We want a foldable mini camera quadcopter for teenagers and first-time flyers, something that lives in a jacket pocket and comes out in the park or the living room. It streams 720p to a phone, and the user sets the view before take-off, anywhere from level to straight down. It should hold its height and place when the sticks are released. We plan 200,000 a year. I need the complete aircraft, without handset or box, to leave the factory at about $12, so please spend money only where the flying needs it.

Folded, it has to stay within 95 x 65 x 45 mm, blades included, and it should weigh no more than 65 g ready to fly. Aim for 10 minutes in the air on a single 3.7 V lithium cell, 100 m of radio reach, and lift of at least 1.5 times its own weight so it can climb in a light breeze. Users must be able to swap the battery without tools and charge it from the 5 V micro USB leads we already buy.

It will be landed badly. It should take a 6 N knock on any one landing point, or straight into the camera. An open arm must not fold up in flight, even when a rotor jams in the grass. You choose the processes and suppliers.

**Design reasoning**

## What the brief asks of the aircraft

At 65 g the weight is 0.065 x 9.81 = 0.64 N. Lift of 1.5 times that is 0.96 N, or 0.24 N a rotor. I design for 0.26 N each and 58 g.

I budget 13 W in flight. Ten minutes then take 13 x 0.17 = 2.2 Wh. With 80% of the charge usable, that needs 2.8 Wh, or about 750 mAh. An 800 mAh pouch of 10 x 20 x 40 mm and 15 g does it, and it sets the size of the body.

A 6 N knock on a front leg acts 49 mm from the fold axis, so the arm's root sees 0.29 N m.

## Getting four 73 mm rotors into a pocket

A blade reaches 32.5 mm from a pin 4.2 mm off the rotor axis, so each rotor is 73.4 mm across.

| Layout | Folded result | Verdict |
|---|---|---|
| Fixed arms | about 186 x 173 mm | far too large |
| Arms folded side by side at one height | the outer arm lies 5.7 + 4.2 = 9.9 mm further out on each side: about 69 mm over the pods alone | over 65 mm |
| Front arms folded back above rear arms folded forward | about 83 x 55 x 38 mm | chosen |

The arm seams lie 17.4 mm apart in height, so the rear blades stow under the front arms. All folds turn 137° about upright axes. The front legs are long and the rear of the craft stands on short feet under the pivots. The price is an opening order: a folded front leg stands in the rear arm's path, so the front arms open first.

## Turning a large rotor with a small motor

Brushless motors would need a three-phase driver each. At $12 I take brushed coreless motors, 6 x 15 mm, with one transistor switch apiece.

| Drive | Consequence |
|---|---|
| Rotor straight on the motor | 2.4 mN m / 0.58 mN m per A = 4.1 A each, 16.6 A in all: over the 15 A battery connector |
| Upright motor beside the rotor shaft | 15 mm can and two walls make a 17 mm pod; with its top kept, the rear one reaches 4 mm below the ground |
| Motor lying in the arm, crown gear 3:1 | pod 9.8 mm deep, 1.6 A each at full throttle: chosen |

A nine-tooth pinion drives a 27-tooth crown, module 0.3. The rotor shaft runs in two bronze bushes, one in each arm half. The contact ratio is only about 1.16, so most of the time one pair of teeth carries the whole load. The teeth are greased before the arm is closed.

Blades hang loosely on pins and swing out when the rotor spins, so they need no catch in flight.

## What each axis needs and gets

| Axis | Needs | Gets |
|---|---|---|
| Rotor, full throttle | 2.4 mN m at 12,200 rpm (estimate) | 0.58 x 1.6 A x 3 x 0.9 = 2.5 mN m |
| Open arm | 7.8 mN m from a stalled rotor at 5 A; 47 with a blade caught 10 mm from the rotor axis | about 38 mN m from the detent; 20 with its preload gone; a lock has to hold the rest |
| Camera tilt | weight of a 2 g camera, about 0.1 mN m | about 5 mN m of rubber friction (estimate) |

Each rotor's reaction pulls its arm toward folded, so the detent is sized on the jam. A blade caught by its tip on the far side of the rotor pulls harder: 7.8 / 36.7 x 86.7 = 18 mN m. An acetal bow clicks a wedge into vees in the arm's root. At 13 N/mm, pushed back 0.5 mm on a 45° flank 4.1 mm from the axis, it gives 27 mN m before friction.

## Carrying a bad landing into the body

Each root has a 5 mm hollow journal above and a 4 mm stub below, about 7 mm apart. A landing loads both with 294 / 7 = 42 N. The front journal bears over 1.1 mm: 42 / (5 x 1.1) = 7.6 MPa, or about 11 MPa because the socket is open on one side for the leads. Both are low for ABS, which yields at about 40 MPa. The top shell is 1.8 mm thick over the front roots instead of 1.0, because the knock levers the arm up against it.

## Body, pack and camera

The frame is an H in section, with the battery bay under its deck and two boards above. The shell traps the front arms and the belly cover traps the rear ones.

A built-in cell with a port in the hull would save a case, but the user couldn't swap it. The pack therefore slides out at the tail, held by a latch that frees at about 3.5 N. It carries its own protection, charger and micro USB socket. The bay covers that socket, so the pack has to come out to charge.

The camera turns on two stub axles in a split yoke. A servo would add cost and mass for a view that is set before take-off, so the user turns it by hand. Rubber rings squeezed from 1.0 to 0.8 mm hold the angle, and moulded stops end it at level and straight down. A second camera looks down and a barometer sits under foam, for holding place and height.

## Pieces and how they are made

At 200,000 a year moulds pay for themselves, and shared pieces save moulds. Left and right arms share their lower halves, one spring serves all four folds, and one yoke half is used twice.

| Pieces | Material | Process and what it asks |
|---|---|---|
| Frame, shell, belly, arm halves, hubs, caps, camera housing, yoke, pack case | ABS | injection moulded; draft, walls mostly about 1 mm; slides only in frame and pack tray |
| Lamp windows | PC | injection moulded, cemented |
| Blades | PP | injection moulded, two hands; about 0.6 mm thick at the leading edge |
| Detent springs, crown gears | acetal | injection moulded |
| Pinions | PA6 | injection moulded, gated on a free face |
| Rotor shafts | stainless steel 304 | headed from wire, knurls rolled |
| Three boards | FR4 | placed and reflowed |
| Foam pad and tape | foam | die cut |

Bought: motors, bushes, cell, thermistor, connector pair, camera modules, lamps, rubber rings and 27 thread-forming screws.

## Leads through a turning joint

Two 0.6 mm motor leads are clamped in notches 0.5 mm deep in the arm. They then rise loose through the journal's 2.3 mm bore, so the fold's turn spreads over a free length. The rear leads climb beside the pack and through a slot in the deck. The front camera's flat cable leaves through a slot round the housing's back and has a bow for the tilt.

## Building it and opening it again

1. Build each arm in its upturned upper half, with the leads laid in the open.
2. Into the belly go the down camera, yoke, camera, rear arms with rotors, and springs. Lower the frame on, with its windows, lamps, WiFi board and battery plug already in place, and drive four screws.
3. Screw down the flight board; seat the front arms and springs; solder the leads from above.
4. Fit the shell with four screws from below, press on the front rotors, slide in the pack.

With the pack out, the shell's screws are reached through the belly. One screw in a hub frees both its blades.

## Check against the brief

The model does not yet have the strap or the four fold locks that this table calls for.

| Target | Verdict |
|---|---|
| Folded 95 x 65 x 45 mm | not yet met: about 83 x 55 x 38 mm with the blades laid along the body, but they hang free, so nothing locks them there, and one that swings out passes 65 mm. Before release it needs a strap round the folded craft that holds the blades in without bending them, at a little cost. The strap has to open, since a closed hoop can't give enough to pass a catch on the belly; its clasp and its hold on the body have still to be worked out and tried |
| 65 g | 58 g by estimate, without the fold locks; to be weighed with them |
| Lift 1.5 times weight | 4 x 0.26 / 0.57 N = 1.8; rotor lift to be tested |
| 10 minutes on one 3.7 V cell | 2.96 Wh x 0.8 / 13 W = 10.9 min, under a tenth to spare on a budgeted power; to be tested with the fold locks' mass aboard |
| 100 m reach, 720p to a phone | a 720p camera module and two whip antennas are fitted, but the reach isn't shown: the radio parts have to be named and the link budget worked out; then to be tested |
| Holds height and place | sensors fitted; to be tested |
| View from level to straight down | met, 90° between stops |
| Battery swap without tools | met: a finger latch at about 3.5 N, a 16 mm wide grip and no screws; the connector's pull to be tested |
| 5 V micro USB charging | provided for, with the pack out: an 8.4 x 3.2 mm opening for the socket, and a charger that takes 0.7 A at 5 V; to be tried with the leads you buy |
| 6 N on a landing point | journals about 11 MPa; leg, thin arm neck and rear feet to be worked out and tested |
| 6 N into the camera | axle bending 3 N x 1.8 mm / 1.73 mm³ = 3 MPa; yoke and stops to be tested |
| Arm stays open with a jammed rotor | not met: 38 mN m holds the motor's 7.8 and a steady pull on a blade caught by its tip (18), still to be tested; the 20 left if the spring relaxes is too close to that 18 to count on, and a rotor stopped at speed adds its momentum, which the lock's sum has to include; a blade caught near the hub can pull harder and fold the arm: 7.8 / 10 x 60 = 47 mN m at 10 mm from the rotor axis. Before release each fold needs a positive lock that drops in when the arm is open and is freed by a thumb; it must also hold when a front leg is knocked sideways, 6 N x 49 mm = 294 mN m, where the detent alone gives way. That strength has to be worked out and tested, and the lock will add some mass and cost |
| $12 | not costed: suppliers have yet to be chosen and their prices added up before release; served by brushed motors, hand-set tilt, shared mouldings and few slides; the strap and four fold locks count toward it too |

design.py (build123d, millimetres) builds the pieces and their assembly, and ends with product, the parts list, where each made piece names the folder of its shop programs. Its other words: bodies: what moves as one, the first standing still; joins: how the copies of a body hold; joints: a tree, each at 0 in the pose drawn; stops: copies that meet at the end of a range; couples: gears, screws, belts and cables; cables: drawn only; order: each copy with the way it comes from, and how far; show: about six seconds of the product at work; bends: pressed aside as the other moves; limbs: a latch, tab or flap that bends as part of its piece; yearly: how many are made in a year; spec: the ratings, loads, sizes and flows of such a product; drives: what moves each axis; balances: it walks, flies, swims or balances; tolerances: datums, sizes and fits that matter, by piece. Part 1 of 3:

FILE: design.py
import functools
import math

from build123d import *


ADD, CUT, KEEP = Mode.ADD, Mode.SUBTRACT, Mode.INTERSECT
SIDES = (1, -1)  # left, right
DRAFT = 0.6  # degrees, on ribs, posts and deep walls
WALL = 1.0

# Thread-forming screws, 1.4 mm in body and arms and 1.2 mm in pods and hubs
PILOT, SCREW_HOLE, HEAD_HOLE, DRIVER_HOLE = 1.1, 1.5, 2.9, 3.3
SMALL_PILOT, SMALL_HOLE, SMALL_HEAD_HOLE = 0.95, 1.3, 2.5
POST_D = 3.2

# Fold axes: x, y and the height of the arm's seam
FRONT_PIVOT, REAR_PIVOT = (16.0, 16.2, 24.0), (-23.3, 18.2, 6.6)
FRONT_LENGTH, REAR_LENGTH = 50.0, 47.0  # fold axis to rotor axis
FOLD = 137
FOLD_PLAY, BEARING_PLAY = 0.1, 0.2
JOURNAL_D, JOURNAL_H, WIRE_BORE = 5.0, 1.5, 2.3
STUB_D, STUB_H, STUB_BOSS_D = 4.0, 2.1, 6.0  # 1.5 mm of the stub bears: 19 MPa in a drop from 0.5 m

# Arm: x from the fold axis, z from the seam
ARM_WALL, ARM_HALF = 1.0, 4.2
NECK_TOP, NECK_BOTTOM = 3.6, 1.7
ROOF, ROOF_HALF, KEEL, KEEL_HALF = 5.7, 2.0, 3.1, 2.7
FRONT_RAMP, REAR_RAMP, RAMP_RUN = 9.6, 5.9, 2.2  # where the thin neck grows to the full section
POD_R, POD_TOP, POD_SHOULDER, POD_CROWN_R, POD_BOTTOM = 5.7, 6.1, 4.4, 3.0, 3.7
POD_NOTCH_X, POD_NOTCH_Z = 3.8, 3.7
LUG_BACK, LUG_SIDE, LUG_TIP = 5.9, 4.8, 6.8
LUG_UPPER_D, LUG_UPPER_H, LUG_LOWER_H = 2.4, 3.8, 2.8
LUG_LOWER_D, TIP_LUG_D, TIP_SEAT_D = 2.9, 2.7, 3.2  # walls that fill round peg and screw
POD_SCREW_Z = -1.5  # the tip lug is screwed from below
PEG_D, PEG_H, PEG_HOLE = 0.9, 1.4, 1.0  # the side lugs locate the halves
VENT_FIRST, VENT_PITCH, VENT_W, VENT_IN, VENT_OUT = 10.4, 3.5, 1.6, 1.5, 3.2
VENT_LEDGE = {1: 3.9, -1: 1.3}  # from the seam, in the upper and the lower half
CRADLES, RIB = (8.55, 19.15), 1.1  # inboard of the rotor axis
ROOT_SCREW_X, MID_SCREW_BACK, ARM_SCREW_Z = 12.0, 26.2, -1.0
LEAD_D, MOTOR_LEAD_D, BATTERY_LEAD_D = 0.5, 0.6, 1.3  # AWG 32, 30 and 22
LEAD_Y, LEAD_GRIP = 2.3, (1.0, 0.5)  # the root screw clamps the motor leads between two webs: width and depth of their notches
LEG_FRONT, LEG_BACK_TOP, LEG_BACK_FOOT = -3.3, 5.1, 0.7

# Drive: a 6 x 15 coreless motor along the arm, and a crown gear in the pod
MOTOR_D, MOTOR_L, MOTOR_Z, MOTOR_FACE = 6.0, 15.0, 1.4, 6.8
MOTOR_SHAFT_D, MOTOR_SHAFT_L = 0.8, 4.5
MODULE, PINION_TEETH, CROWN_TEETH, PRESSURE_ANGLE = 0.3, 9, 27, 20
PINION_L, PINION_BORE = 3.5, 0.78
CROWN_IN, CROWN_OUT, CROWN_WEB, CROWN_HUB_D = 3.8, 4.4, 0.8, 3.4
CROWN_TOOTH = {CROWN_IN: (0.48, 0.21), CROWN_OUT: (0.80, 0.10)}  # radius: width at root and tip
CROWN_ADDENDUM, CROWN_DEDENDUM = 0.25, 0.55  # a deep root, so that a high crown doesn't bottom
GATE_PAD_R, GATE_PAD_D = 3.7, 0.9  # the crown is gated on its back, between the lower bush's boss and the pod's wall
BUSH_D, BUSH_L, BUSH_BORE = 4.0, 1.0, 1.5  # ISO 2795 1.5 x 4 x 1
BUSH_SEAT_BAND = (-0.04, 0.05)  # the limits of the moulded seats, within which a bush stays tight
SHAFT_PLAY, SHAFT_L, SHAFT_Z, SHAFT_GRIP = 0.04, 11.5, -2.5, 0.02
SHAFT_D = BUSH_BORE - SHAFT_PLAY
NOSE_D = 1.3  # the shaft's end in the hub, thin enough for its knurl to pass the upper bush
KNURLS = ((1.8, 5.6), (9.3, 11.2))  # under the crown and the hub
UPPER_BUSH_Z, LOWER_BUSH_Z, LIFT_FLOAT, REST_FLOAT = 4.1, -2.7, 0.05, 0.1  # the rotor's end float, up and down
BUSH_MOUTH = {1: UPPER_BUSH_Z, -1: LOWER_BUSH_Z + BUSH_L}
PITCH_Z = MOTOR_Z - MODULE * PINION_TEETH / 2  # of the crown: on the lower bush the contact ratio is 1.16 and the backlash 0.15, on the upper 1.19 and 0.06
RATIO = CROWN_TEETH / PINION_TEETH

# Rotor: z from the arm's seam
STEM_D = 3.1  # a wall that fills round the shaft
STEM_Z, HUB_CONE_Z, HUB_PLATE_Z, HUB_PLATE_TOP = 6.5, 7.7, 8.9, 10.3
HUB_W, CAP_W, CAP_Z, CAP_TOP, CAP_BOSS_D, CAP_SEAT_Z, CAP_SCREW_Z = 6.0, 6.4, 13.1, 14.1, 4.0, 12.1, 13.0
PIN_R, PIN_D, EYE_D = 4.2, 1.5, 3.9
EYE_PLAY, EYE_FLOAT = 0.2, 0.3
BLADE_L = 32.5
BLADE_T = (0.6, 0.9, 0.7)  # at the leading edge, the middle and the trailing edge: thick enough to fill
BLADE_PLAN = [(0.6, 1.8, 0), (0.9, -1.65, 0), (11, -6.1, 3), (BLADE_L, -5.4, 1.8), (BLADE_L, 1.95, 0.8), (4, 1.95, 0)]
BLADE_EDGES = (2.4, -6.6)  # y of the two heights in each row
BLADE_ROWS = [(-1, 12.4, 10.3), (5, 12.6, 8.8), (11, 12.8, 7.7), (17, 12.8, 8.2), (23, 12.7, 8.7), (29, 12.5, 9.0), (35, 12.3, 9.1)]  # twisted from 29 to 19 degrees
CAMBER = 0.4
EYE_TAIL, EYE_TAIL_Z = [(1.2, 0.9, 0), (3.6, 0.5, 0.4)], 11.95  # the eye's flat top runs out on the blade
BLADE_SWING = (-107, 113)  # lag and lead from radial, until the root meets the cap's boss

# Body heights
FOOT_Z, BELLY_Z, FLOOR_Z, BAY_TOP, LEDGE_Z, DECK_Z = 1.0, 3.2, 4.2, 17.4, 19.7, 21.1
EAR_TOP, LOW_SEAM = REAR_PIVOT[2] - NECK_BOTTOM - FOLD_PLAY, REAR_PIVOT[2] + NECK_TOP + FOLD_PLAY
DECK_TOP, TOP_SEAM = FRONT_PIVOT[2] - NECK_BOTTOM - FOLD_PLAY, FRONT_PIVOT[2] + NECK_TOP + FOLD_PLAY
KNUCKLE_TOP = 14.9

# Body in plan: corners of the left half as (x, y, radius)
TAIL_X, HULL_HALF, HULL_FRONT, PANEL_HALF, PANEL_FRONT = -32.6, 12.5, 24.0, 13.5, -14.7
BAY_HALF = 11.4

# Detent: a bow of 13 N/mm with its seat. An open arm holds 38 mN m, and 20 with no preload left, against the 7.8 of a stalled rotor
SPRING_T, SPRING_H, SPRING_L, SPRING_PAD, SPRING_FOOT, SPRING_Z = 0.9, 3.0, 14.0, 0.6, 6.1, 0.7
SPRING_SKIRT = (2.2, 0.9)  # the bow runs on below its bump, in the middle and at the ends
BUMP_R, BUMP_FLANK, NOTCH_DEPTH = 0.35, 45, 0.35  # a wedge with a round tip, in a vee
BUMP_PRESS = 0.25  # the journal's play takes up 0.1 of this preload
SPRING_GAP = 0.05  # root to spring
SPRING_WALL = ARM_HALF + SPRING_GAP + SPRING_T + SPRING_PAD  # fold axis to the wall that the spring bears on
WAIST, POCKET_X = FRONT_PIVOT[1] - SPRING_WALL + 0.05, FRONT_PIVOT[0] + SPRING_L / 2 + 0.2  # the waist leans in by 0.05 behind the spring
HULL = [(TAIL_X, HULL_HALF, 0), (19.5, HULL_HALF, 2), (HULL_FRONT, 9.7, 1.2)]
PANEL = [(TAIL_X, PANEL_HALF, 0.8), (PANEL_FRONT, PANEL_HALF, 0)]
UPPER_WALL = [(TAIL_X + 0.2, HULL_HALF, 3), (4, HULL_HALF, 0), (8.5, WAIST, 0), (POCKET_X + 3, WAIST, 0)]
NOSE_CORNERS = [(20, 20.5, 12), (39, 9.1, 3), (40.5, 0, 20)]
NOSE = [(8.5, 11.5, 0), (12, 20.5, 3.5), *NOSE_CORNERS]
NOSE_LEVELS = [(DECK_Z, 1.1, 1.9, 4.6), (DECK_TOP, 0.5, 0.9, 3.2), (23.6, 0.3, 0.5, 2.1), (30.2, 0, 0, 0)]  # z, set-back of side, cheek and tip
SHELL_PLAN = [(TAIL_X + 0.2, HULL_HALF, 3), (3.4, HULL_HALF, 1.5), (9, 20.5, 2), *NOSE_CORNERS]
SHELL_ROWS = [  # x, crown, slope of the shoulders
    (-34, 30.9, 0.42), (-21.5, 33.4, 0.44), (-9, 34.8, 0.44), (3.5, 35.4, 0.38), (16, 35.4, 0.34), (28.5, 33.9, 0.37), (41, 31.0, 0.44),
]
CROWN_HALF, CROWN_DROP, SHELL_DRAFT, SHELL_EDGE_R = 6.5, 0.4, 3, 0.4
SKIRT_NOTCH = (12.2, 13.9, 20.0, 0.45)  # x from and to, y of its floor, height
BAND_X, BAND_WALL = (-5, 19), 1.8  # the shell is thicker where a knock on a leg levers the front arm up against it
SEAM_LINE = [(24.7, TOP_SEAM), (24.8, 26.7), (27.2, 26.7), (28.2, 27.7), (35, 28.2), (42, 30.1)]
EYE = [(27.9, 24.2, 0.5), (34.8, 24.2, 0.9), (35.5, 26.8, 0.8), (29.0, 26.8, 0.5)]  # x, z
BEZEL_W, BEZEL_DEPTH, BEZEL_FORWARD = 0.45, 0.2, 0.8  # the recess round the eye is wider in front
KNUCKLE = [(-32.5, 12.6, 0), (-32.5, 16.4, 1.5), (-29.6, 17.2, 1), (-28.6, 22.3, 2.8), (-20.2, 22.3, 2.2), (-16.8, 12.6, 0)]
EAR = [(-32.2, 11.8, 0), (-33.4, 13.6, 1), (-33.4, 17.2, 2.0), (-29.4, 17.2, 0.6), (-28.6, 22.3, 2.8), (-19.4, 22.3, 2.8), (-17.4, 11.8, 0)]
FOOT_HALF = (3.9, 3.3)
BELLY_VENT, BELLY_VENT_X, BELLY_VENT_PITCH, BELLY_VENTS = (6.5, 1.3), -2, (3, 10), (7, 2)
TAIL_POST, YOKE_POST = (-30.8, 15.0), (20.3, 7.2)  # belly screws
SHELL_POSTS, SHELL_JOINT_Z = [(x, s * y) for x, y in ((-28.6, 6.8), (15.3, 7.0)) for s in SIDES], 26.5
YOKE_SCREW_Z, TAIL_SCREW_Z, SHELL_SCREW_Z = 9.0, 4.4, SHELL_JOINT_Z - 1.2
TAIL_JOINT_Z, SPIGOT = TAIL_SCREW_Z + WALL, 0.3
TAIL_VENTS, TAIL_VENT_W, TAIL_VENT_Z = (-3, 0, 3), 1.4, 23.0  # the WiFi board's heat leaves here
BUTTON_X, BUTTON_R, BUTTON_ROOT, SLIT = -9.0, 2.0, -17.0, 1.0  # 3.5 N with its switch

# Camera: x forward from the tilt axis, z up
CAMERA_AXIS, CAMERA_TILT = (30.8, 0, 11.9), 10
CAMERA_HALF, CAMERA_TOP, CAMERA_BOTTOM, CAMERA_R = 6.5, 5.9, 5.3, 1.8
CAMERA_SEAM, CAMERA_BEZEL, CAMERA_FACE, CAMERA_TAIL = 1.8, 5.0, 7.5, HULL_FRONT - CAMERA_AXIS[0] + 0.02
CAMERA_TAB, CAMERA_NOTCH_X = (0.0, 1.9), -0.9  # a tab of the front lies in a notch of the back: x of its end, half width
AXLE_D, AXLE_END, RING_CORD, RING_SEAT_D = 2.6, 8.8, 1.0, 4.2
CHEEK_R, CHEEK_IN, CHEEK_OUT, BOSS_R, BOSS_OUT, CHEEK_BEVEL = 3.9, 6.75, 9.6, 1.9, 11.4, 1.0
YOKE_H = CAMERA_AXIS[2] - LOW_SEAM
LENS_D, LENS_SEAT_X, DOWN_CAMERA_X = 5.0, 6.0, 19.7
LAMP, LAMP_AIM, LAMP_D = (27.4, 5.6, 25.4), 50, 3.0  # a T-1 LED

# Battery pack and plug
PACK_Z, PACK_TOP, PACK_HALF, PACK_WALL, PACK_CAP = FLOOR_Z + 0.15, BAY_TOP - 0.2, BAY_HALF - 0.15, 0.9, 1.2
PACK_REAR, PACK_FRONT, PARTITION_X, PARTITION_TOP = -34.7, 13.8, 7.0, 15.0
CELL, CELL_X = (40, 20, 10), -33.4  # a 102040 pouch in a room of 40.6 x 20.5, with 0.85 above it and its tape to swell into
PACK_BOARD_X, PACK_BOARD = 9.2, (20.2, 10.8)
SNAPS, SNAP_EAR, SNAP_LUG, SNAP_BARB, SNAP_DEPTH = (-25, -13, -1), 7.0, 4.0, 0.45, 1.0  # x of the lid's lugs, lengths of ear and lug
SNAP_LEAD, SNAP_RELIEF = 0.5, 0.5  # a lug's lead-in, and how far its inner face leans away from the swollen pouch
GRIP_REACH, GRIP_HALF, GRIP_WEB_Y, GRIP_Z, GRIP_WEB_Z = 4.0, 8.0, 5.6, 9.0, 13.0  # a fingertip hooks behind the bar
LATCH_ROOT, LATCH_TIP, LATCH_HALF, LATCH_T, LATCH_RISE = -17.0, -38.2, 5.0, 1.6, 5.2  # it rises by so many degrees, and frees the pack at 3.5 N
LATCH_X, LATCH_BARB, LATCH_GAP = TAIL_X + 1.45, 0.8, 0.15  # the barb stands behind the frame's tail wall
KEY_W, KEY_H = 1.2, 1.3  # two ribs on the lid let the pack in only one way up
PLUG_Z, PLUG_BODY, PLUG_PITCH, PLUG_PIN = 14.0, (3.5, 6.4, 3.2), 2.6, 1.5
PLUG_X, PLUG_FLANGE = PACK_FRONT + 0.2, (1.2, 8.4)
PLUG_SLOT_HALF, PLUG_SLOT_WALL, PLUG_GUSSET = PLUG_FLANGE[1] / 2 + 0.1, 0.9, 2.8  # two grooved posts, braced to the deck, take the pack's push and pull

# Boards: the WiFi board lies on the deck, the flight board on posts above it
BOARD_T, FLIGHT_Z, TAPE_T = 0.8, 26.3, 0.5
FLIGHT_PLAN = [(-25.7, 10.4, 1), (3, 10.4, 1), (8, 9.0, 1), (12.3, 9.0, 1)]
FLIGHT_SCREWS, FLIGHT_HOLE = [(-23.6, -3.8), (9.7, 5.3), (9.7, -5.3)], 1.6  # the link's plug, a JST SHR-05V-S, passes beside the rear screw's head
WIFI_PLAN = [(-21.4, 9.0, 1), (7.7, 9.0, 1)]
FLIGHT_TOP, WIFI_Z, WIFI_TOP = FLIGHT_Z + BOARD_T, DECK_TOP + TAPE_T, DECK_TOP + TAPE_T + BOARD_T
BAROMETER, FOAM_PAD, PAD_R = (4.4, -1.0), (6, 6, 6), 1.0  # the pad sticks to the shell; its bare, open-celled face lies on the sensor

# Solder pads and sockets of the leads, as (x, y) on their boards
MOTOR_PADS = {"front": ((4.5, 8.4), (2.6, 8.4)), "rear": ((-24.0, 8.6), (-22.1, 8.6))}  # plus and minus on the left side
LAMP_PADS, BATTERY_PADS = ((8.6, 7.85), (10.5, 7.85)), ((10.5, 1.4), (10.5, -1.4))
LINK_SOCKET, LINK_PADS = (-18.85, 0.9), [(-20.1, 0.9 + 1.5 * k) for k in range(-2, 3)]  # on the flight board and the WiFi board
RADIO_PAD, WIFI_PAD = (-5.6, -9.1), (-17.0, 7.9)  # the antennas
FLAT_SOCKETS, FLAT_SOCKET_H = (-2.6, 5.0), 1.0  # x of the front and the down camera's socket
CELL_PADS, THERMISTOR_PADS = ((3.7, -3.2), (-3.7, -3.2)), ((1.6, -4.3), (0.2, -4.3))  # on the pack board's back
TAB_Z, TAB_NOTCH = 14.3, (3.0, 11.0)  # the cell's tabs pass the partition in notches: width, z of the floor
THERMISTOR, THERMISTOR_AT = (2.0, 1.4, 1.0), (CELL_PADS[0][0], 1.6)  # on the cell's end, in the notch beside the charger
CHARGE_LED = (3.95, 3.9)
DECK_SLOT, BATTERY_WAY = (18.2, 21.4, 5.2), (19.3, 4.3)  # the flat cables and the battery leads pass the deck here
LEAD_SLOT = (-28.6, -26.0, 9.6, 11.3)  # the rear motors' leads rise behind the flight board


def sin(angle):
    return math.sin(math.radians(angle))


def cos(angle):
    return math.cos(math.radians(angle))


def tan(angle):
    return math.tan(math.radians(angle))


def splay(pivot, length):
    """How far a folded arm points outward, with its inner lug against the body."""
    return math.degrees(math.asin((HULL_HALF + LUG_SIDE + LUG_LOWER_D / 2 - pivot[1]) / (length - LUG_BACK)))


FRONT_SPLAY, REAR_SPLAY = splay(FRONT_PIVOT, FRONT_LENGTH), splay(REAR_PIVOT, REAR_LENGTH)


def open_flank(pivot, heading, hand, along):
    """A point on the flank of a left arm that meets its stop when open."""
    side = hand * ARM_HALF
    return (pivot[0] + along * cos(heading) - side * sin(heading), pivot[1] + along * sin(heading) + side * cos(heading))


# ---------------------------------------------------------------- sketches and features


def outline(corners, inset=0.0, plane=Plane.XY):
    """A face through corners (x, y, radius), its edges moved inward by inset: one figure, or one for the edge after each corner."""
    n = len(corners)
    points, radii = [Vector(c[0], c[1]) for c in corners], [c[2] if len(c) > 2 else 0 for c in corners]
    insets = inset if isinstance(inset, list) else [inset] * n
    hand = math.copysign(1, sum(points[k - 1].cross(points[k]).Z for k in range(n)))
    ways = [(points[(k + 1) % n] - points[k]).normalized() for k in range(n)]
    inward = [Vector(-w.Y, w.X) * hand for w in ways]
    arcs = []
    for k in range(n):
        a, b, turn = ways[k - 1], ways[k], ways[k - 1].cross(ways[k]).Z * hand
        corner = points[k] + (b * insets[k - 1] - a * insets[k]) / turn
        radius = radii[k] and max(radii[k] - math.copysign(1, turn) * min(insets[k - 1], insets[k]), 0.15)
        half = a.get_angle(b) / 2
        arcs.append((corner - a * radius * tan(half), corner + (b - a).normalized() * radius * (1 / cos(half) - 1), corner + b * radius * tan(half), radius))
    edges = []
    for k, (start, middle, end, radius) in enumerate(arcs):
        edges += [Edge.make_three_point_arc(start, middle, end)] if radius else []
        edges.append(Edge.make_line(end, arcs[(k + 1) % n][0]))
    return plane * Face(Wire(edges))


def whole(half):
    """The corners of a left half and their mirror images."""
    return [*half, *[(c[0], -c[1], *c[2:]) for c in half[::-1] if c[1]]]


def sided(corners, side):
    return [(c[0], side * c[1], *c[2:]) for c in corners]


def pair(spot):
    return [(spot[0], s * spot[1]) for s in SIDES]


def rectangle(x0, x1, y0, y1, radius=0):
    return [(x0, y0, radius), (x1, y0, radius), (x1, y1, radius), (x0, y1, radius)]


def drafted(corners, levels, mode=ADD, plane=Plane.XY):
    """One outline lofted through levels (height, inset)."""
    return loft([outline(corners, inset, plane.offset(z)) for z, inset in levels], ruled=True, mode=mode)


def rib(corners, root, tip, mode=ADD, draft=DRAFT):
    """A rib or pocket that has its size at the tip and grows toward the root."""
    return drafted(corners, [(root, -abs(tip - root) * tan(draft)), (tip, 0)], mode)


def block(corners, z0, z1, mode=ADD, inset=0.0):
    return extrude(outline(corners, inset, Plane.XY.offset(z0)), z1 - z0, dir=(0, 0, 1), mode=mode)


def across(corners, y0, y1, mode=ADD, inset=0.0):
    """A side view (x, z) extruded from y0 to y1."""
    return extrude(outline(corners, inset, Plane.XZ.offset(-y0)), y1 - y0, dir=(0, 1, 0), mode=mode)


def along(corners, x0, x1, mode=ADD, inset=0.0):
    """An end view (y, z) extruded from x0 to x1."""
    return extrude(outline(corners, inset, Plane.YZ.offset(x0)), x1 - x0, dir=(1, 0, 0), mode=mode)


def turned(profile, x=0.0, y=0.0, mode=ADD, inset=0.0):
    """A profile (radius, z) revolved about the upright through x, y."""
    return revolve(Pos(x, y) * outline(profile, inset, Plane.XZ.rotated((0, 0, 13))), Axis((x, y, 0), (0, 0, 1)), mode=mode)


def post(spots, d, root, tip, mode=ADD, draft=DRAFT):
    """Round posts or cored holes, d across at the tip."""
    height, wide = abs(tip - root), d / 2 + abs(tip - root) * tan(draft)
    with Locations(*[(x, y, (root + tip) / 2) for x, y in spots]):
        if draft:
            Cone(*((wide, d / 2) if tip > root else (d / 2, wide)), height, rotation=(0, 0, 13), mode=mode)
        else:
            Cylinder(d / 2, height, rotation=(0, 0, 13), mode=mode)


def hole(spots, d, mouth, floor, lead=0.0):
    """Straight holes, with a lead-in at the mouth."""
    post(spots, d, mouth, floor, CUT, 0)
    if lead:
        post(spots, d - 0.1, mouth, mouth + math.copysign(lead + 0.05, floor - mouth), CUT, 45)


def pilot(spots, mouth, floor):
    """Cored pilot holes for the 1.4 mm screws."""
    post(spots, PILOT - abs(floor - mouth) * tan(DRAFT), mouth, floor, CUT)
    post(spots, PILOT - 0.1, mouth, mouth + math.copysign(0.25, floor - mouth), CUT, 45)


def rod(start, way, d, length, mode=ADD):
    with Locations(Plane(start, z_dir=way)):
        Cylinder(d / 2, length, align=(Align.CENTER, Align.CENTER, Align.MIN), mode=mode)


# ---------------------------------------------------------------- arms


@functools.cache
def arm_skin(length, ramp, up, inset=0.0):
    """The outer body of the upper (1) or lower (-1) half of an arm; with an inset, the room in it."""
    neck, depth, flat = (NECK_TOP, ROOF, ROOF_HALF) if up > 0 else (NECK_BOTTOM, KEEL, KEEL_HALF)
    base, root_r, tip_half, crease = -1.0 * bool(inset), ARM_HALF - 1.2 * inset, ARM_HALF - inset, neck - 0.15
    flip = lambda corners: [(c[0], up * c[1], *c[2:]) for c in corners]
    half = [(ARM_HALF + 3, crease - 3 * (depth - crease) / (ARM_HALF - flat), 0), (flat, depth, 1.2)]
    section = [(ARM_HALF + 3, -6, 0), *half, *[(-y, z, r) for y, z, r in half[::-1]], (-ARM_HALF - 3, -6, 0)]
    side = [(-9, -6), (-9, neck), (ramp, neck), (ramp + RAMP_RUN * 1.5, neck + (depth - neck) * 1.5), (length + 9, neck + (depth - neck) * 1.5), (length + 9, -6)]
    if up > 0:
        pod = [(0, base), (POD_R, base), (POD_R - 0.06, POD_SHOULDER, 0 if inset else 1.2), (POD_CROWN_R, POD_TOP, 0 if inset else 1.6), (0, POD_TOP)]
    else:
        pod = [(0, base), (POD_R, base), (POD_R - 0.04, POD_BOTTOM - 0.8), (POD_R - 0.7, POD_BOTTOM), (0, POD_BOTTOM)]
    with BuildPart() as skin:
        drafted([(-root_r, -root_r, root_r - 0.02), (length, -tip_half), (length, tip_half), (-root_r, root_r, root_r - 0.02)], [(up * base, 0), (up * (depth + 1), 0.09)])
        along(flip(section), -9, length + 9, KEEP, (1.1 if up > 0 else 1) * inset)
        across(flip(side), -9, 9, KEEP, 1.1 * inset)
        turned(flip(pod), length, inset=[0, inset, inset, inset, 0])
        if up > 0:  # the notch at the pod's tip
            across([(length + POD_NOTCH_X - 0.2, 9), (length + POD_NOTCH_X + 0.1, POD_NOTCH_Z), (length + 9, POD_NOTCH_Z), (length + 9, 9)], -9, 9, CUT, -inset)
    return skin.part


def lugs(length):
    return pair((length - LUG_BACK, LUG_SIDE))


def arm_screws(length):
    return [(ROOT_SCREW_X, 0), (length - MID_SCREW_BACK, 0)]


def arm_room(length, ramp, up):
    """The room in an arm half, less the ribs that cradle and stop the motor, the web that clamps its leads, and the bosses of bush and screws."""
    face = length - MOTOR_FACE
    seats = [(length - back, MOTOR_D + 0.04) for back in CRADLES] + [(face + 0.1 + RIB / 2, 4.0), (face - MOTOR_L - 0.1 - RIB / 2, 4.6)]
    with BuildPart() as room:
        add(arm_skin(length, ramp, up, ARM_WALL))
        for x in (ROOT_SCREW_X, *dict(seats)):
            rib(rectangle(x - RIB / 2, x + RIB / 2, -5, 5), up * 6, 0, CUT, DRAFT if up > 0 else 0)
        for x, d in seats:
            rod((x - 0.6, 0, MOTOR_Z), (1, 0, 0), d, 1.2)
            if up > 0:
                along([(-d / 2 - 0.03, -0.5), (d / 2 + 0.03, -0.5), (d / 2 - 0.005, MOTOR_Z + 0.1), (-d / 2 + 0.005, MOTOR_Z + 0.1)], x - 0.6, x + 0.6)
        post(arm_screws(length), POST_D if up > 0 else HEAD_HOLE + 1.9, up * 6, 0, CUT)
        post([(length, 0)], BUSH_D + 2 * ARM_WALL, up * 6, BUSH_MOUTH[up], CUT)
    return room.part


def arm_vents(length, up):
    ledge = VENT_LEDGE[up]
    slot = [(VENT_IN, 7), (VENT_IN, -0.5), (VENT_OUT, -0.5), (VENT_OUT, ledge), (5, ledge), (5, 7)]
    for k in range(up < 0, 4):
        x = length - VENT_FIRST - k * VENT_PITCH
        for s in SIDES:
            along([(s * y, up * z) for y, z in slot], x - VENT_W / 2, x + VENT_W / 2, CUT)


def wedge(tip, length, radius):
    """Corners of the detent's wedge: its round tip at u = tip, its flanks opening toward +u."""
    point = tip - BUMP_R * (1 / cos(BUMP_FLANK) - 1)
    return [(point, 0, radius), *[(point + length, s * length / tan(BUMP_FLANK), 0) for s in SIDES]]


@functools.cache
def arm_upper(length, ramp, folded):
    """Upper half with its hollow journal, and a detent notch for the folded and one for the open arm."""
    room = arm_room(length, ramp, 1)
    with BuildPart() as half:
        add(arm_skin(length, ramp, 1))
        tip = (length + LUG_TIP, 0)
        for spot, d in zip([*lugs(length), tip], (LUG_UPPER_D, LUG_UPPER_D, TIP_LUG_D)):
            turned([(0, 0), (d / 2, 0), (d / 2 - 0.05, LUG_UPPER_H, 0.6), (0, LUG_UPPER_H)], *spot)
        block(rectangle(length + POD_R - 0.6, length + LUG_TIP, -0.7, 0.7), 0, 2.9)
        post(lugs(length), PEG_D, 0, -PEG_H + 0.2, draft=0)
        post(lugs(length), PEG_D - 0.3, -PEG_H + 0.2, -PEG_H, draft=30)
        r, top = JOURNAL_D / 2, NECK_TOP + JOURNAL_H
        turned([(0, NECK_TOP - 0.5), (r, NECK_TOP - 0.5), (r, top - 0.3), (r - 0.3, top), (0, top)])
        add(room, mode=CUT)
        hole([(0, 0)], WIRE_BORE, top, 1, 0.3)
        post([(0, 0)], WIRE_BORE - 0.1, NECK_TOP - 1.2, NECK_TOP - 0.65, CUT, 45)  # gathers the leads from inside
        hole([(length, 0)], BUSH_D - 0.04, BUSH_MOUTH[1], UPPER_BUSH_Z + BUSH_L, 0.2)
        hole([(length, 0)], BUSH_BORE + 0.7, POD_TOP, UPPER_BUSH_Z)
        pilot(arm_screws(length), 0, ROOF - 1.3)
        for x, y in pair((ROOT_SCREW_X, LEAD_Y)):
            rib(rectangle(x - RIB, x + RIB, y - LEAD_GRIP[0] / 2, y + LEAD_GRIP[0] / 2), 0, LEAD_GRIP[1], CUT, 10)
        hole([tip], SMALL_PILOT, 0, LUG_UPPER_H - 0.8, 0.15)
        arm_vents(length, 1)
        for angle in (90 + folded, 90 + folded + FOLD):
            post([((ARM_HALF - 1.2) * cos(angle), (ARM_HALF - 1.2) * sin(angle))], 2.0, NECK_TOP - 0.5, 0)  # a rib backs the notch
            vee = [(u * cos(angle) - v * sin(angle), u * sin(angle) + v * cos(angle), r) for u, v, r in wedge(ARM_HALF - NOTCH_DEPTH, 1.0, BUMP_R - 0.1)]
            rib(vee, NECK_TOP + 0.5, 0, CUT, 0.5)
    return half.part


def arm_lower(length, ramp, leg):
    """Lower half with its stub journal; left and right arms share it."""
    room = arm_room(length, ramp, -1)
    with BuildPart() as half:
        add(arm_skin(length, ramp, -1))
        r, tip = LUG_LOWER_D / 2, (length + LUG_TIP, 0)
        for spot in lugs(length):
            turned([(0, 0), (r, 0), (r - 0.04, 0.2 - LUG_LOWER_H), (r - 0.24, -LUG_LOWER_H), (0, -LUG_LOWER_H)], *spot)
        post([tip], TIP_SEAT_D, 0, POD_SCREW_Z)
        block(rectangle(length + POD_R - 0.6, length + LUG_TIP, -1.1, 1.1), POD_SCREW_Z, 0)
        r, end = STUB_D / 2, -NECK_BOTTOM - STUB_H
        turned([(0, 0.5 - NECK_BOTTOM), (r, 0.5 - NECK_BOTTOM), (r, end + 0.3), (r - 0.3, end), (0, end)])
        if leg:  # a tapered blade with a flange at its inner edge
            tee = lambda x0, x1, x2, web, flange, z: outline(whole([(x0, flange - 0.5), (x0 + 0.5, flange), (x1, flange), (x1 + 0.3, web), (x2, web, 0.5)]), 0, Plane((length, 0, z)))
            loft([tee(LEG_FRONT, LEG_FRONT + 1.7, LEG_BACK_TOP, 1.0, 1.9, 0.6 - POD_BOTTOM), tee(LEG_FRONT + 0.5, LEG_FRONT + 1.5, LEG_BACK_FOOT, 0.6, 1.1, -leg)], ruled=True)
        add(room, mode=CUT)
        post([(0, 0)], STUB_D - 2 * ARM_WALL, 0, end + ARM_WALL, CUT)
        hole([(length, 0)], BUSH_D - 0.04, BUSH_MOUTH[-1], LOWER_BUSH_Z, 0.2)
        hole(lugs(length), PEG_HOLE, 0, -PEG_H - 0.2)
        hole([tip], SMALL_HOLE, 0, POD_SCREW_Z)
        post([tip], SMALL_HEAD_HOLE, -POD_BOTTOM, POD_SCREW_Z, CUT)
        hole(arm_screws(length), SCREW_HOLE, 0, -KEEL)
        hole(arm_screws(length), HEAD_HOLE, -KEEL - 0.5, ARM_SCREW_Z)
        arm_vents(length, -1)
    return half.part


def make_front_upper_left():
    return arm_upper(FRONT_LENGTH, FRONT_RAMP, FRONT_SPLAY)


def make_front_upper_right():
    return mirror(make_front_upper_left(), Plane.XZ)


def make_rear_upper_right():
    return arm_upper(REAR_LENGTH, REAR_RAMP, REAR_SPLAY)


def make_rear_upper_left():
    return mirror(make_rear_upper_right(), Plane.XZ)


def make_front_lower():
    return arm_lower(FRONT_LENGTH, FRONT_RAMP, FRONT_PIVOT[2])


def make_rear_lower():
    return arm_lower(REAR_LENGTH, REAR_RAMP, 0)


def make_detent_spring():
    """A bow whose end pads bear on the body's wall (y = 0), located by two feet; its bump clicks into the arm's root."""
    back, front, end = SPRING_PAD, SPRING_PAD + SPRING_T, SPRING_L / 2
    outer, inner = SPRING_FOOT + 0.45, SPRING_FOOT - 0.45
    pads = [(end - 1, front, 0.6), (end, 0.8), (end, 0), (outer, 0)]
    both = lambda half: half + [(-c[0], *c[1:]) for c in half[::-1]]
    bump = [(v, front - u, r) for u, v, r in wedge(-(SPRING_GAP + NOTCH_DEPTH + BUMP_PRESS), 0.9, BUMP_R)]
    with BuildPart() as spring:
        block(both([*pads, (outer, back)]), 0, -SPRING_SKIRT[0])
        across(both([(end + 0.1, 1), (end + 0.1, -SPRING_SKIRT[1]), (1.5, -SPRING_SKIRT[0])]), -1, 3, KEEP)
        block(both([*pads, (outer, -0.7, 0.2), (inner, -0.7, 0.2), (inner, back, 0.3)]), 0, SPRING_H)
        block(bump, 0, SPRING_H)
        loft([outline(bump), Pos(0, -0.45, -0.6) * outline(bump)])  # leads the bump into the notch
    return spring.part


# ---------------------------------------------------------------- drive


def make_motor_can():
    """Along z, its face at z = 0."""
    with BuildPart() as can:
        turned([(0, -MOTOR_L), (MOTOR_D / 2, -MOTOR_L, 0.2), (MOTOR_D / 2, 0, 0.3), (0, 0)])
        hole([(0, 0)], MOTOR_SHAFT_D + 0.04, 0, 1.5 - MOTOR_L)
        hole([(0, 0)], 4.9, -1.5, 2.5 - MOTOR_L)
    return can.part


def make_motor_rotor():
    with BuildPart() as rotor:
        post([(0, 0)], MOTOR_SHAFT_D, 1.6 - MOTOR_L, MOTOR_SHAFT_L, draft=0)
        post([(0, 0)], 4.6, 2.6 - MOTOR_L, -1.6, draft=0)
    return rotor.part


def make_pinion():
    """Involute teeth, radial below the base circle."""
    pitch = MODULE * PINION_TEETH / 2
    base, tip, root = pitch * cos(PRESSURE_ANGLE), pitch + MODULE, pitch - 1.25 * MODULE
    involute = lambda r: math.degrees(math.sqrt((r / base) ** 2 - 1) - math.acos(base / r))
    half = lambda r: 90 / PINION_TEETH + involute(pitch) - involute(max(r, base))
    spot = lambda r, a: (r * cos(a), r * sin(a))
    with BuildPart() as pinion:
        with BuildSketch():
            with BuildLine():
                for k in range(PINION_TEETH):
                    a, step = k * 360 / PINION_TEETH, 360 / PINION_TEETH
                    for s in SIDES:
                        Line(spot(root, a + s * half(root)), spot(base, a + s * half(base)))
                        ThreePointArc(*[spot(r, a + s * half(r)) for r in (base, (base + tip) / 2, tip)])
                    ThreePointArc(spot(tip, a - half(tip)), spot(tip, a), spot(tip, a + half(tip)))
                    ThreePointArc(spot(root, a + half(root)), spot(root, a + step / 2), spot(root, a + step - half(root)))
            make_face()
        extrude(amount=PINION_L)
        hole([(0, 0)], PINION_BORE, 0, PINION_L, 0.1)
    return pinion.part


CROWN_ROOT, CROWN_COLLAR = PITCH_Z - CROWN_DEDENDUM, BUSH_MOUTH[-1] + REST_FLOAT


def make_crown_gear():
    """Teeth up. Its collar stands on the lower bush against the teeth's thrust; the hub's top carries the lift to the upper one."""
    top, under, tip = UPPER_BUSH_Z - LIFT_FLOAT, CROWN_ROOT - CROWN_WEB, PITCH_Z + CROWN_ADDENDUM
    hub, collar = CROWN_HUB_D / 2, CROWN_COLLAR
    flanks = [outline([(-w0 / 2, CROWN_ROOT), (w0 / 2, CROWN_ROOT), (w1 / 2, tip), (-w1 / 2, tip)], 0, Plane.YZ.offset(r + 0.1 * k)) for (r, (w0, w1)), k in zip(CROWN_TOOTH.items(), (0, -0.3))]
    tooth = Solid.make_loft([f.outer_wire() for f in flanks], ruled=True)
    with BuildPart() as crown:
        turned([(0, under), (CROWN_OUT, under), (CROWN_OUT, CROWN_ROOT), (hub, CROWN_ROOT, 0.3), (hub - 0.05, top - 0.3), (hub - 0.35, top), (0, top)])
        post([(0, 0)], CROWN_HUB_D - 0.6, under, collar, draft=30)
        post([(GATE_PAD_R, 0)], GATE_PAD_D, under, collar, draft=10)
        with PolarLocations(0, CROWN_TEETH):
            add(tooth)
        hole([(0, 0)], SHAFT_D - SHAFT_GRIP, top, collar, 0.15)
    return crown.part


SHOULDER = STEM_Z - SHAFT_Z  # the hub is pressed down to it
SHAFT_PROFILE = [
    (0, 0), (SHAFT_D / 2 - 0.12, 0), (SHAFT_D / 2, 0.2), (SHAFT_D / 2, SHOULDER - 0.1), (NOSE_D / 2, SHOULDER + 0.1),
    (NOSE_D / 2, SHAFT_L - 0.2), (NOSE_D / 2 - 0.12, SHAFT_L), (0, SHAFT_L),
]


def make_rotor_shaft():
    with BuildPart() as shaft:
        turned(SHAFT_PROFILE)
    return shaft.part


def make_bush():
    with BuildPart() as bush:
        post([(0, 0)], BUSH_D, 0, BUSH_L, draft=0)
        hole([(0, 0)], BUSH_BORE, 0, BUSH_L)
    return bush.part


# ---------------------------------------------------------------- rotors

PINS, HUB_BORE_END = [(-PIN_R, 0), (PIN_R, 0)], SHAFT_Z + SHAFT_L + 0.2


def make_hub():
    with BuildPart() as hub:
        with BuildSketch(Plane.XY.offset(HUB_PLATE_Z)):
            SlotCenterToCenter(2 * PIN_R, HUB_W)
        extrude(amount=HUB_PLATE_TOP - HUB_PLATE_Z)
        fillet(hub.edges().group_by(Axis.Z)[0], 0.4)
        turned([(0, STEM_Z), (STEM_D / 2, STEM_Z), (STEM_D / 2 + 0.05, HUB_CONE_Z), (2.0, HUB_CONE_Z), (2.5, HUB_PLATE_Z), (0, HUB_PLATE_Z)])
        post([(0, 0)], 3.2, HUB_PLATE_TOP, CAP_SEAT_Z)
        hole([(0, 0)], NOSE_D - SHAFT_GRIP, STEM_Z, HUB_BORE_END, 0.1)
        hole([(0, 0)], SMALL_PILOT, CAP_SEAT_Z, HUB_PLATE_Z, 0.15)
        hole(PINS, PIN_D + 0.1, HUB_PLATE_TOP, HUB_PLATE_Z, 0.15)
    return hub.part


def make_hub_cap():
    with BuildPart() as cap:
        with BuildSketch(Plane.XY.offset(CAP_Z)):
            SlotCenterToCenter(2 * PIN_R, CAP_W)
        extrude(amount=CAP_TOP - CAP_Z)
        fillet(cap.edges().group_by(Axis.Z)[-1], 0.35)
        post([(0, 0)], CAP_BOSS_D, CAP_Z, CAP_SEAT_Z, draft=0)
        post(PINS, PIN_D, CAP_Z, HUB_PLATE_TOP - 0.1, draft=0)
        post(PINS, PIN_D - 0.05, HUB_PLATE_TOP - 0.1, HUB_PLATE_Z + 0.3, draft=1)
        post(PINS, PIN_D - 0.3, HUB_PLATE_Z + 0.3, HUB_PLATE_Z + 0.1, draft=30)
        hole([(0, 0)], SMALL_HEAD_HOLE, CAP_TOP, CAP_SCREW_Z)
        hole([(0, 0)], SMALL_HOLE, CAP_TOP, CAP_SEAT_Z)
    return cap.part


def camber_line(row, lift=0.0):
    """Leading edge, middle and trailing edge of a blade section; lift 1 gives its back and -1 its face."""
    (x, lead, trail), (y0, y1) = row, BLADE_EDGES
    spots = ((y0, lead), ((y0 + y1) / 2, (lead + trail) / 2 + CAMBER), (y1, trail))
    return [Vector(x, y, z + lift * thick / 2) for (y, z), thick in zip(spots, BLADE_T)]


@functools.cache
def make_blade_ccw():
    """Hinged at the origin, the leading edge toward +y."""
    lines = [(camber_line(row, 1), camber_line(row, -1)) for row in BLADE_ROWS]
    sections = [Face(Wire([Edge.make_three_point_arc(*a), Edge.make_line(a[2], b[2]), Edge.make_three_point_arc(*b[::-1]), Edge.make_line(b[0], a[0])])) for a, b in lines]
    with BuildPart() as blade:
        loft(sections)
        block(BLADE_PLAN, 0, 20, KEEP)
        post([(0, 0)], EYE_D, HUB_PLATE_TOP + EYE_FLOAT / 2, CAP_Z - EYE_FLOAT / 2, draft=0)
        block(whole(EYE_TAIL), EYE_TAIL_Z, CAP_Z - EYE_FLOAT / 2)
        hole([(0, 0)], PIN_D + EYE_PLAY, CAP_Z - EYE_FLOAT / 2, HUB_PLATE_TOP, 0.15)
    return blade.part


def make_blade_cw():
    return mirror(make_blade_ccw(), Plane.XZ)


# ---------------------------------------------------------------- top shell


@functools.cache
def shell_skin(inset=0.0):
    """A crowned strip between two sloping shoulders, arched from tail to nose, inside a drafted skirt."""
    sections = []
    for x, crown, slope in SHELL_ROWS:
        spot = lambda y, drop: Vector(x, y, crown - drop - 1.08 * inset)
        edges = [Edge.make_three_point_arc(spot(-CROWN_HALF, CROWN_DROP), spot(0, 0), spot(CROWN_HALF, CROWN_DROP))]
        for s in SIDES:
            rim = spot(s * (CROWN_HALF + 16), CROWN_DROP + 16 * slope)
            edges.append(Edge.make_three_point_arc(spot(s * CROWN_HALF, CROWN_DROP), spot(s * (CROWN_HALF + 8), CROWN_DROP + 8 * slope - 0.15), rim))
            edges.append(Edge.make_line(rim, (x, rim.Y, 18)))
        edges.append(Edge.make_line((x, -CROWN_HALF - 16, 18), (x, CROWN_HALF + 16, 18)))
        sections.append(Face(Wire(edges)))
    with BuildPart() as skin:
        loft(sections)
        drafted(whole(SHELL_PLAN), [(TOP_SEAM - 2, inset - 2 * tan(SHELL_DRAFT)), (TOP_SEAM + 9, inset + 9 * tan(SHELL_DRAFT))], KEEP)
        if not inset:
            skirt, top = skin.faces().filter_by(lambda f: abs(f.normal_at().Z) < 0.1), skin.faces().filter_by(lambda f: f.normal_at().Z > 0.5)
            fillet(skirt.edges().filter_by(lambda e: e in top.edges()), SHELL_EDGE_R)
    return skin.part


def seam_side(z):
    """Side view of all that lies between the top seam and the height z."""
    return [(-60, z), (-60, TOP_SEAM), *SEAM_LINE, (60, SEAM_LINE[-1][1]), (60, z)]


def ramp_relief(side):
    """Where the shell's skirt rises over the ramp of a folded front arm."""
    foot, rise = FRONT_PIVOT[0] - FRONT_RAMP + 0.6, ROOF - NECK_TOP + 0.1
    corners = [(foot, TOP_SEAM), (foot - RAMP_RUN, TOP_SEAM + rise), (0, TOP_SEAM + rise), (0, TOP_SEAM - 1), (foot, TOP_SEAM - 1)]
    outboard = [(side * y, z) for y, z in ((HULL_HALF + 0.05, TOP_SEAM - 1), (HULL_HALF + 0.2, 31), (25, 31), (25, TOP_SEAM - 1))]
    return along(outboard, 0, foot, Mode.PRIVATE) & across(corners, -30, 30, Mode.PRIVATE)


def skirt_notch(side):
    x0, x1, y, height = SKIRT_NOTCH
    return block(rectangle(x0, x1, side * y, side * (y + 2)), TOP_SEAM - 1, TOP_SEAM + height, Mode.PRIVATE)


SWITCH_H, SWITCH_TRAVEL, SWITCH_GAP = 1.6, 0.15, 0.3  # a B3U-1000P tactile switch
SWITCH_TOP = FLIGHT_TOP + SWITCH_H


def make_top_shell():
    sockets = pair(FRONT_PIVOT)
    band = rib(rectangle(*BAND_X, -25, 25), 37, TOP_SEAM - 3, Mode.PRIVATE) - shell_skin(BAND_WALL)
    with BuildPart() as room:
        add(shell_skin(WALL))
        add(band, mode=CUT)
        post(sockets, JOURNAL_D + 2.3, 33, TOP_SEAM - 1, CUT)
        for s in SIDES:  # the motor leads leave the socket inboard
            block(rectangle(FRONT_PIVOT[0] - 1.2, FRONT_PIVOT[0] + 1.2, s * (FRONT_PIVOT[1] - 4.2), s * FRONT_PIVOT[1]), TOP_SEAM - 1, 33)
            for x in (FRONT_PIVOT[0] - SPRING_FOOT, FRONT_PIVOT[0] + SPRING_FOOT):  # ribs hold the detent spring down
                rib(rectangle(x - 0.45, x + 0.45, s * (WAIST - 1), s * (WAIST + 2.5)), 35, TOP_SEAM - 1, CUT)
        post(sockets, JOURNAL_D + BEARING_PLAY, TOP_SEAM - 1, 33, draft=0)
        add(shell_skin(WALL), mode=KEEP)
    with BuildPart() as posts:
        post(SHELL_POSTS, POST_D, 36, SHELL_JOINT_Z)
        x, y = SHELL_POSTS[2]
        rib(rectangle(x - 0.45, x + 0.45, -y, y), 36, 31.8)  # braces the long posts, which carry the front journals' side load
        x, y, half = *BAROMETER, FOAM_PAD[0] / 2 + 0.2
        block(rectangle(x - half, x + half, y - half, y + half, PAD_R), FLIGHT_TOP + FOAM_PAD[2], 36)  # a flat land for the foam
        post([(BUTTON_X, 0)], 1.6, 36, SWITCH_TOP + SWITCH_GAP)
        add(shell_skin(WALL / 2), mode=KEEP)
    with BuildPart() as slit:  # frees the power button's tongue
        for grow, mode in ((SLIT, ADD), (0, CUT)):
            tip, half, r = BUTTON_X + BUTTON_R + grow, BUTTON_R + grow, 1.6 + grow
            block([(BUTTON_ROOT, -half, 0), (tip, -half, r), (tip, half, r), (BUTTON_ROOT, half, 0)], 31.5, 37.5, mode)
    with BuildPart() as shell:
        add(shell_skin())
        add(room.part, mode=CUT)
        across(seam_side(10), -30, 30, CUT)
        add([cut(s) for cut in (ramp_relief, skirt_notch) for s in SIDES], mode=CUT)
        add(posts.part)
        for spots, floor in ((SHELL_POSTS[:2], 30.3), (SHELL_POSTS[2:], 33.6)):  # cored up to the wall
            pilot(spots, SHELL_JOINT_Z, floor)
        add(slit.part, mode=CUT)
        turned([(0, 34.2), (1.6, 34.2), (1.55, 35.1, 0.25), (0, 35.1)], BUTTON_X)
    return shell.part


# ---------------------------------------------------------------- frame


def nose_level(level, inset):
    z, side, cheek, tip = level
    half = [side, side, cheek, tip]
    return outline(whole(NOSE), [i + inset for i in (*half, *half[::-1], 0)], Plane.XY.offset(z))


@functools.cache
def nose_skin(inset=0.0):
    """The nose, flaring up from the chin; with an inset, the room above its floor."""
    return loft([nose_level(level, inset) for level in NOSE_LEVELS[bool(inset):]], ruled=True, mode=Mode.PRIVATE)


def arm_pocket(side, mode, grow=0.0):
    """The room in which a front arm's root swings; its slanted front wall is the open stop."""
    heading = 180 - FRONT_SPLAY - FOLD
    start = (POCKET_X - FRONT_PIVOT[0] - ARM_HALF * sin(heading)) / cos(heading)
    corners = [(0, 0), (POCKET_X, 0), open_flank(FRONT_PIVOT, heading, -1, start), open_flank(FRONT_PIVOT, heading, -1, 30), (0, 40)]
    return drafted(sided(corners, side), [(DECK_TOP, 0.02 - grow), (DECK_TOP + 9, -0.1 - grow)], mode)

def cheek_plane(side, inset):
    """The flat of the nose that holds a lamp window, or the plane inset behind it; its normal points outward."""
    (x0, y0, _), (x1, y1, _) = NOSE_CORNERS[:2]
    out = Vector(y0 - y1, side * (x1 - x0)).normalized()
    (low, _, back, _), (high, *_) = NOSE_LEVELS[-2:]
    return Plane(Vector(x0, side * y0, high) - out * inset, z_dir=out - Vector(0, 0, back / (high - low)))


def eye_outline(shift=0.0, forward=0.0):
    return [(x + shift + forward * (k in (1, 2)), z, r) for k, (x, z, r) in enumerate(EYE)]


def eye(side, grow, behind, before=None, shift=0.0, forward=0.0):
    """The lamp window's outline, grown, between two planes of the cheek."""
    with BuildPart() as window:
        across(eye_outline(shift, forward), *sorted((side * 5, side * 25)), inset=-grow)
        split(bisect_by=cheek_plane(side, behind), keep=Keep.TOP)
        if before is not None:
            split(bisect_by=cheek_plane(side, before), keep=Keep.BOTTOM)
    return window.part


def spring_notches(pivot, face, top):
    for x in (pivot[0] - SPRING_FOOT, pivot[0] + SPRING_FOOT):
        for s in SIDES:
            rib(rectangle(x - 0.52, x + 0.52, s * (face - 1.3), s * (face + 0.3)), top + 0.5, pivot[2] + SPRING_Z - 0.15, CUT)


def bay_tunnel(rear, mode):
    return drafted(rectangle(rear, 0, -BAY_HALF, BAY_HALF), [(LOW_SEAM, -0.07), (BAY_TOP, 0)], mode)


def latch_z(x):
    """The underside of the pack's latch."""
    return PACK_TOP - WALL + (LATCH_ROOT - x) * tan(LATCH_RISE)


LINTEL_Z = latch_z(TAIL_X) + LATCH_T + LATCH_GAP


def latch_gate(mode):
    """The notch above the bay's mouth that passes the pack's key ribs and latch."""
    return rib(rectangle(TAIL_X - 1.5, TAIL_X + 2, -LATCH_HALF - 0.4, LATCH_HALF + 0.4), BAY_TOP - 0.5, LINTEL_Z, mode, 2)


PANEL_LEAN = 0.5  # of the panel's front edge, where the two mould halves pass each other
RAIL_Y, TAPE = 9.3, (20, 12, TAPE_T)
TAPE_X = -6.0
STUB_END = FRONT_PIVOT[2] - NECK_BOTTOM - STUB_H - FOLD_PLAY


def make_frame():
    """An H in section: the battery bay under the deck, the flight board's well above it."""
    with BuildPart() as nose:
        add(nose_skin())
        for s in SIDES:
            arm_pocket(s, CUT)
    with BuildPart() as well:
        add(nose_skin(WALL))
        for s in SIDES:
            arm_pocket(s, CUT, WALL)
        drafted(whole(UPPER_WALL), [(DECK_TOP, WALL + 0.06), (DECK_TOP + 9, WALL - 0.04)])
        post(SHELL_POSTS, 5.1, DECK_TOP, SHELL_JOINT_Z + 0.6, CUT)
        for x, y in SHELL_POSTS[:2]:
            rib(rectangle(TAIL_X, x, y - 2.2, y + 2.2), DECK_TOP, SHELL_JOINT_Z + 0.6, CUT)
        for x, y in SHELL_POSTS[2:]:
            rib(rectangle(x - 1.9, x + 1.9, y, math.copysign(WAIST, y)), DECK_TOP, SHELL_JOINT_Z + 0.6, CUT)
        post(FLIGHT_SCREWS, POST_D, DECK_TOP, FLIGHT_Z, CUT)
        for s in SIDES:
            rib(rectangle(BUTTON_X - 0.45, BUTTON_X + 0.45, s * 9.6, s * 12), DECK_TOP, FLIGHT_Z, CUT)  # the board rests on these
            aim = Vector(cos(LAMP_AIM), s * sin(LAMP_AIM))
            spot = lambda u, v: tuple(Vector(LAMP[0], s * LAMP[1]) + aim * u + Vector(-aim.Y, aim.X) * v)[:2]
            rib([spot(u, v) for u, v, _ in rectangle(1.15, 2.35, -2.5, 2.5)], DECK_TOP, LAMP[2], CUT)  # the lamp's cradle
            rod((*spot(0.5, 0), LAMP[2]), aim, LAMP_D + 0.06, 2.5)
    with BuildPart() as bay:
        drafted(whole([(TAIL_X + 0.2, HULL_HALF, 3), *HULL[1:]]), [(LOW_SEAM, HULL_HALF - BAY_HALF - 0.07), (DECK_Z, HULL_HALF - BAY_HALF + 0.05)])
        drafted(rectangle(TAIL_X + 3.5, PANEL_FRONT - 1.4, -PANEL_HALF, PANEL_HALF), [(LOW_SEAM, 1.1), (LEDGE_Z - WALL, 1.2)])  # the rear leads rise beside the pack
        post(pair(YOKE_POST), POST_D, DECK_Z, LOW_SEAM + 2 * YOKE_H, CUT)
        plug_x, thick = PLUG_X + (PLUG_BODY[0] - PLUG_FLANGE[0]) / 2, PLUG_FLANGE[0]
        for s in SIDES:
            rib(rectangle(-20.5, 10, s * (RAIL_Y - 0.45), s * (RAIL_Y + 0.45)), DECK_Z, BAY_TOP, CUT)  # these keep the pack down
            plan = rectangle(PLUG_X, PLUG_X + PLUG_BODY[0], s * (PLUG_BODY[1] / 2 + 0.15), s * (PLUG_SLOT_HALF + PLUG_SLOT_WALL))
            drafted(plan, [(PLUG_Z - PLUG_BODY[2] / 2, 0), (BAY_TOP + 0.2, -0.06), (DECK_Z, [-0.1, -0.1, -0.1, -PLUG_GUSSET])], CUT)  # posts for the plug's flange
        rib(rectangle(plug_x - 0.05, plug_x + thick + 0.05, -PLUG_SLOT_HALF, PLUG_SLOT_HALF), LOW_SEAM, PLUG_Z + PLUG_BODY[2] / 2 + 0.05)
    with BuildPart() as frame:
        drafted(whole(PANEL), [(LOW_SEAM, 0), (LEDGE_Z, [0.1, -PANEL_LEAN, 0.1, 0.1])])
        drafted(whole(UPPER_WALL), [(LEDGE_Z, 0), (DECK_TOP, [0] * 7 + [0.08]), (TOP_SEAM, [0.06] * 7 + [0.16])])
        block(rectangle(HULL_FRONT - 4, 30, -15, 15), LEDGE_Z - 1, DECK_Z, CUT)
        drafted(whole([(PANEL_FRONT - 3, HULL_HALF, 0), *HULL[1:]]), [(LOW_SEAM, 0.1), (LEDGE_Z, 0), (DECK_TOP, 0)])
        add(nose.part)
        post(pair(FRONT_PIVOT), STUB_BOSS_D, DECK_Z + 0.2, STUB_END)
        for s in SIDES:
            drafted(sided(KNUCKLE, s), [(LOW_SEAM, 0), (KNUCKLE_TOP - 1.0, 0.15), (KNUCKLE_TOP - 0.3, 0.4), (KNUCKLE_TOP, 0.9)])
        add(well.part, mode=CUT)
        across(seam_side(40), -30, 30, CUT)
        add(bay.part, mode=CUT)
        bay_tunnel(TAIL_X - 2, CUT)
        latch_gate(CUT)
        for y in TAIL_VENTS:
            rib(rectangle(TAIL_X - 1, TAIL_X + 2, y - TAIL_VENT_W / 2, y + TAIL_VENT_W / 2), TOP_SEAM + 0.5, TAIL_VENT_Z, CUT)
        lintel = LOW_SEAM + 2 * YOKE_H + 0.05  # the camera's yoke comes out under it
        across([(HULL_FRONT - 1.7, LOW_SEAM), (HULL_FRONT + 1, LOW_SEAM), (HULL_FRONT + 1, lintel), (HULL_FRONT - 1.65, lintel)], -13, 13, CUT)
        rib(rectangle(HULL_FRONT - 2, HULL_FRONT + 1, -3.5, 3.5), LOW_SEAM, 17, CUT)  # the camera's flat cable
        heading = REAR_SPLAY + FOLD
        for s in SIDES:  # the tail posts are the rear arms' open stops
            stop = [open_flank(REAR_PIVOT, heading, 1, 2.6), open_flank(REAR_PIVOT, heading, 1, 4.4), (TAIL_POST[0], TAIL_POST[1] + 1.2), (TAIL_POST[0], TAIL_POST[1] - 0.6)]
            rib(sided(stop, s), LOW_SEAM + 0.5, TAIL_JOINT_Z + SPIGOT + 0.15)
            for x0, x1, y in ((-1.2, 1.2, REAR_PIVOT[1]), (-4.8, -2.4, 14.8), (-4.8, -3.6, 19.2), (2.4, 4.8, 14.8)):  # the leads' way, and pockets that core out the knuckle
                rib(rectangle(REAR_PIVOT[0] + x0, REAR_PIVOT[0] + x1, s * (BAY_HALF + 0.25), s * y), LOW_SEAM, KNUCKLE_TOP - WALL, CUT)
            block(sided(rectangle(*LEAD_SLOT, 0.5), s), DECK_Z - 0.05, DECK_TOP, CUT)
            add(eye(s, 0, WALL + 0.3), mode=CUT)
            add(eye(s, BEZEL_W, BEZEL_DEPTH, forward=BEZEL_FORWARD), mode=CUT)
        post(pair(TAIL_POST), POST_D - 0.1, LOW_SEAM + 0.5, TAIL_JOINT_Z)
        pilot(pair(TAIL_POST), TAIL_JOINT_Z, LOW_SEAM + 2)
        pilot(pair(YOKE_POST), LOW_SEAM + 2 * YOKE_H, YOKE_SCREW_Z + 8.6)
        hole(pair(REAR_PIVOT), JOURNAL_D + BEARING_PLAY, LOW_SEAM, LOW_SEAM + JOURNAL_H + 0.3, 0.3)
        post(pair(REAR_PIVOT), JOURNAL_D, LOW_SEAM, KNUCKLE_TOP - WALL, CUT)
        hole(pair(FRONT_PIVOT), STUB_D + BEARING_PLAY, DECK_TOP, STUB_END, 0.2)
        post(SHELL_POSTS, DRIVER_HOLE - 0.1, DECK_Z - 0.5, SHELL_SCREW_Z, CUT)
        hole(SHELL_POSTS, SCREW_HOLE, SHELL_JOINT_Z, DECK_Z)
        hole(SHELL_POSTS, POST_D + 0.15, SHELL_JOINT_Z + 0.6, SHELL_JOINT_Z)
        pilot(FLIGHT_SCREWS, FLIGHT_Z, DECK_Z)
        (x, y0), (_, y1) = LINK_PADS[0], LINK_PADS[-1]
        block(rectangle(x - 1, x + 1, y0 - 1, y1 + 1, 0.5), DECK_Z, DECK_TOP, CUT)  # clears the link's solder joints
        block(rectangle(*DECK_SLOT[:2], -DECK_SLOT[2], DECK_SLOT[2], 1), DECK_Z, DECK_TOP, CUT)
        spring_notches(FRONT_PIVOT, WAIST, TOP_SEAM)
    return frame.part


def make_lamp_window_left():
    """Fills the eye from inside, with a flange that is cemented to the wall."""
    with BuildPart() as window:
        add(eye(1, -0.05, WALL, 0.05))
        add(eye(1, 0.35, 2 * WALL + 0.1, WALL, -0.9))
    return window.part


def make_lamp_window_right():
    return mirror(make_lamp_window_left(), Plane.XZ)
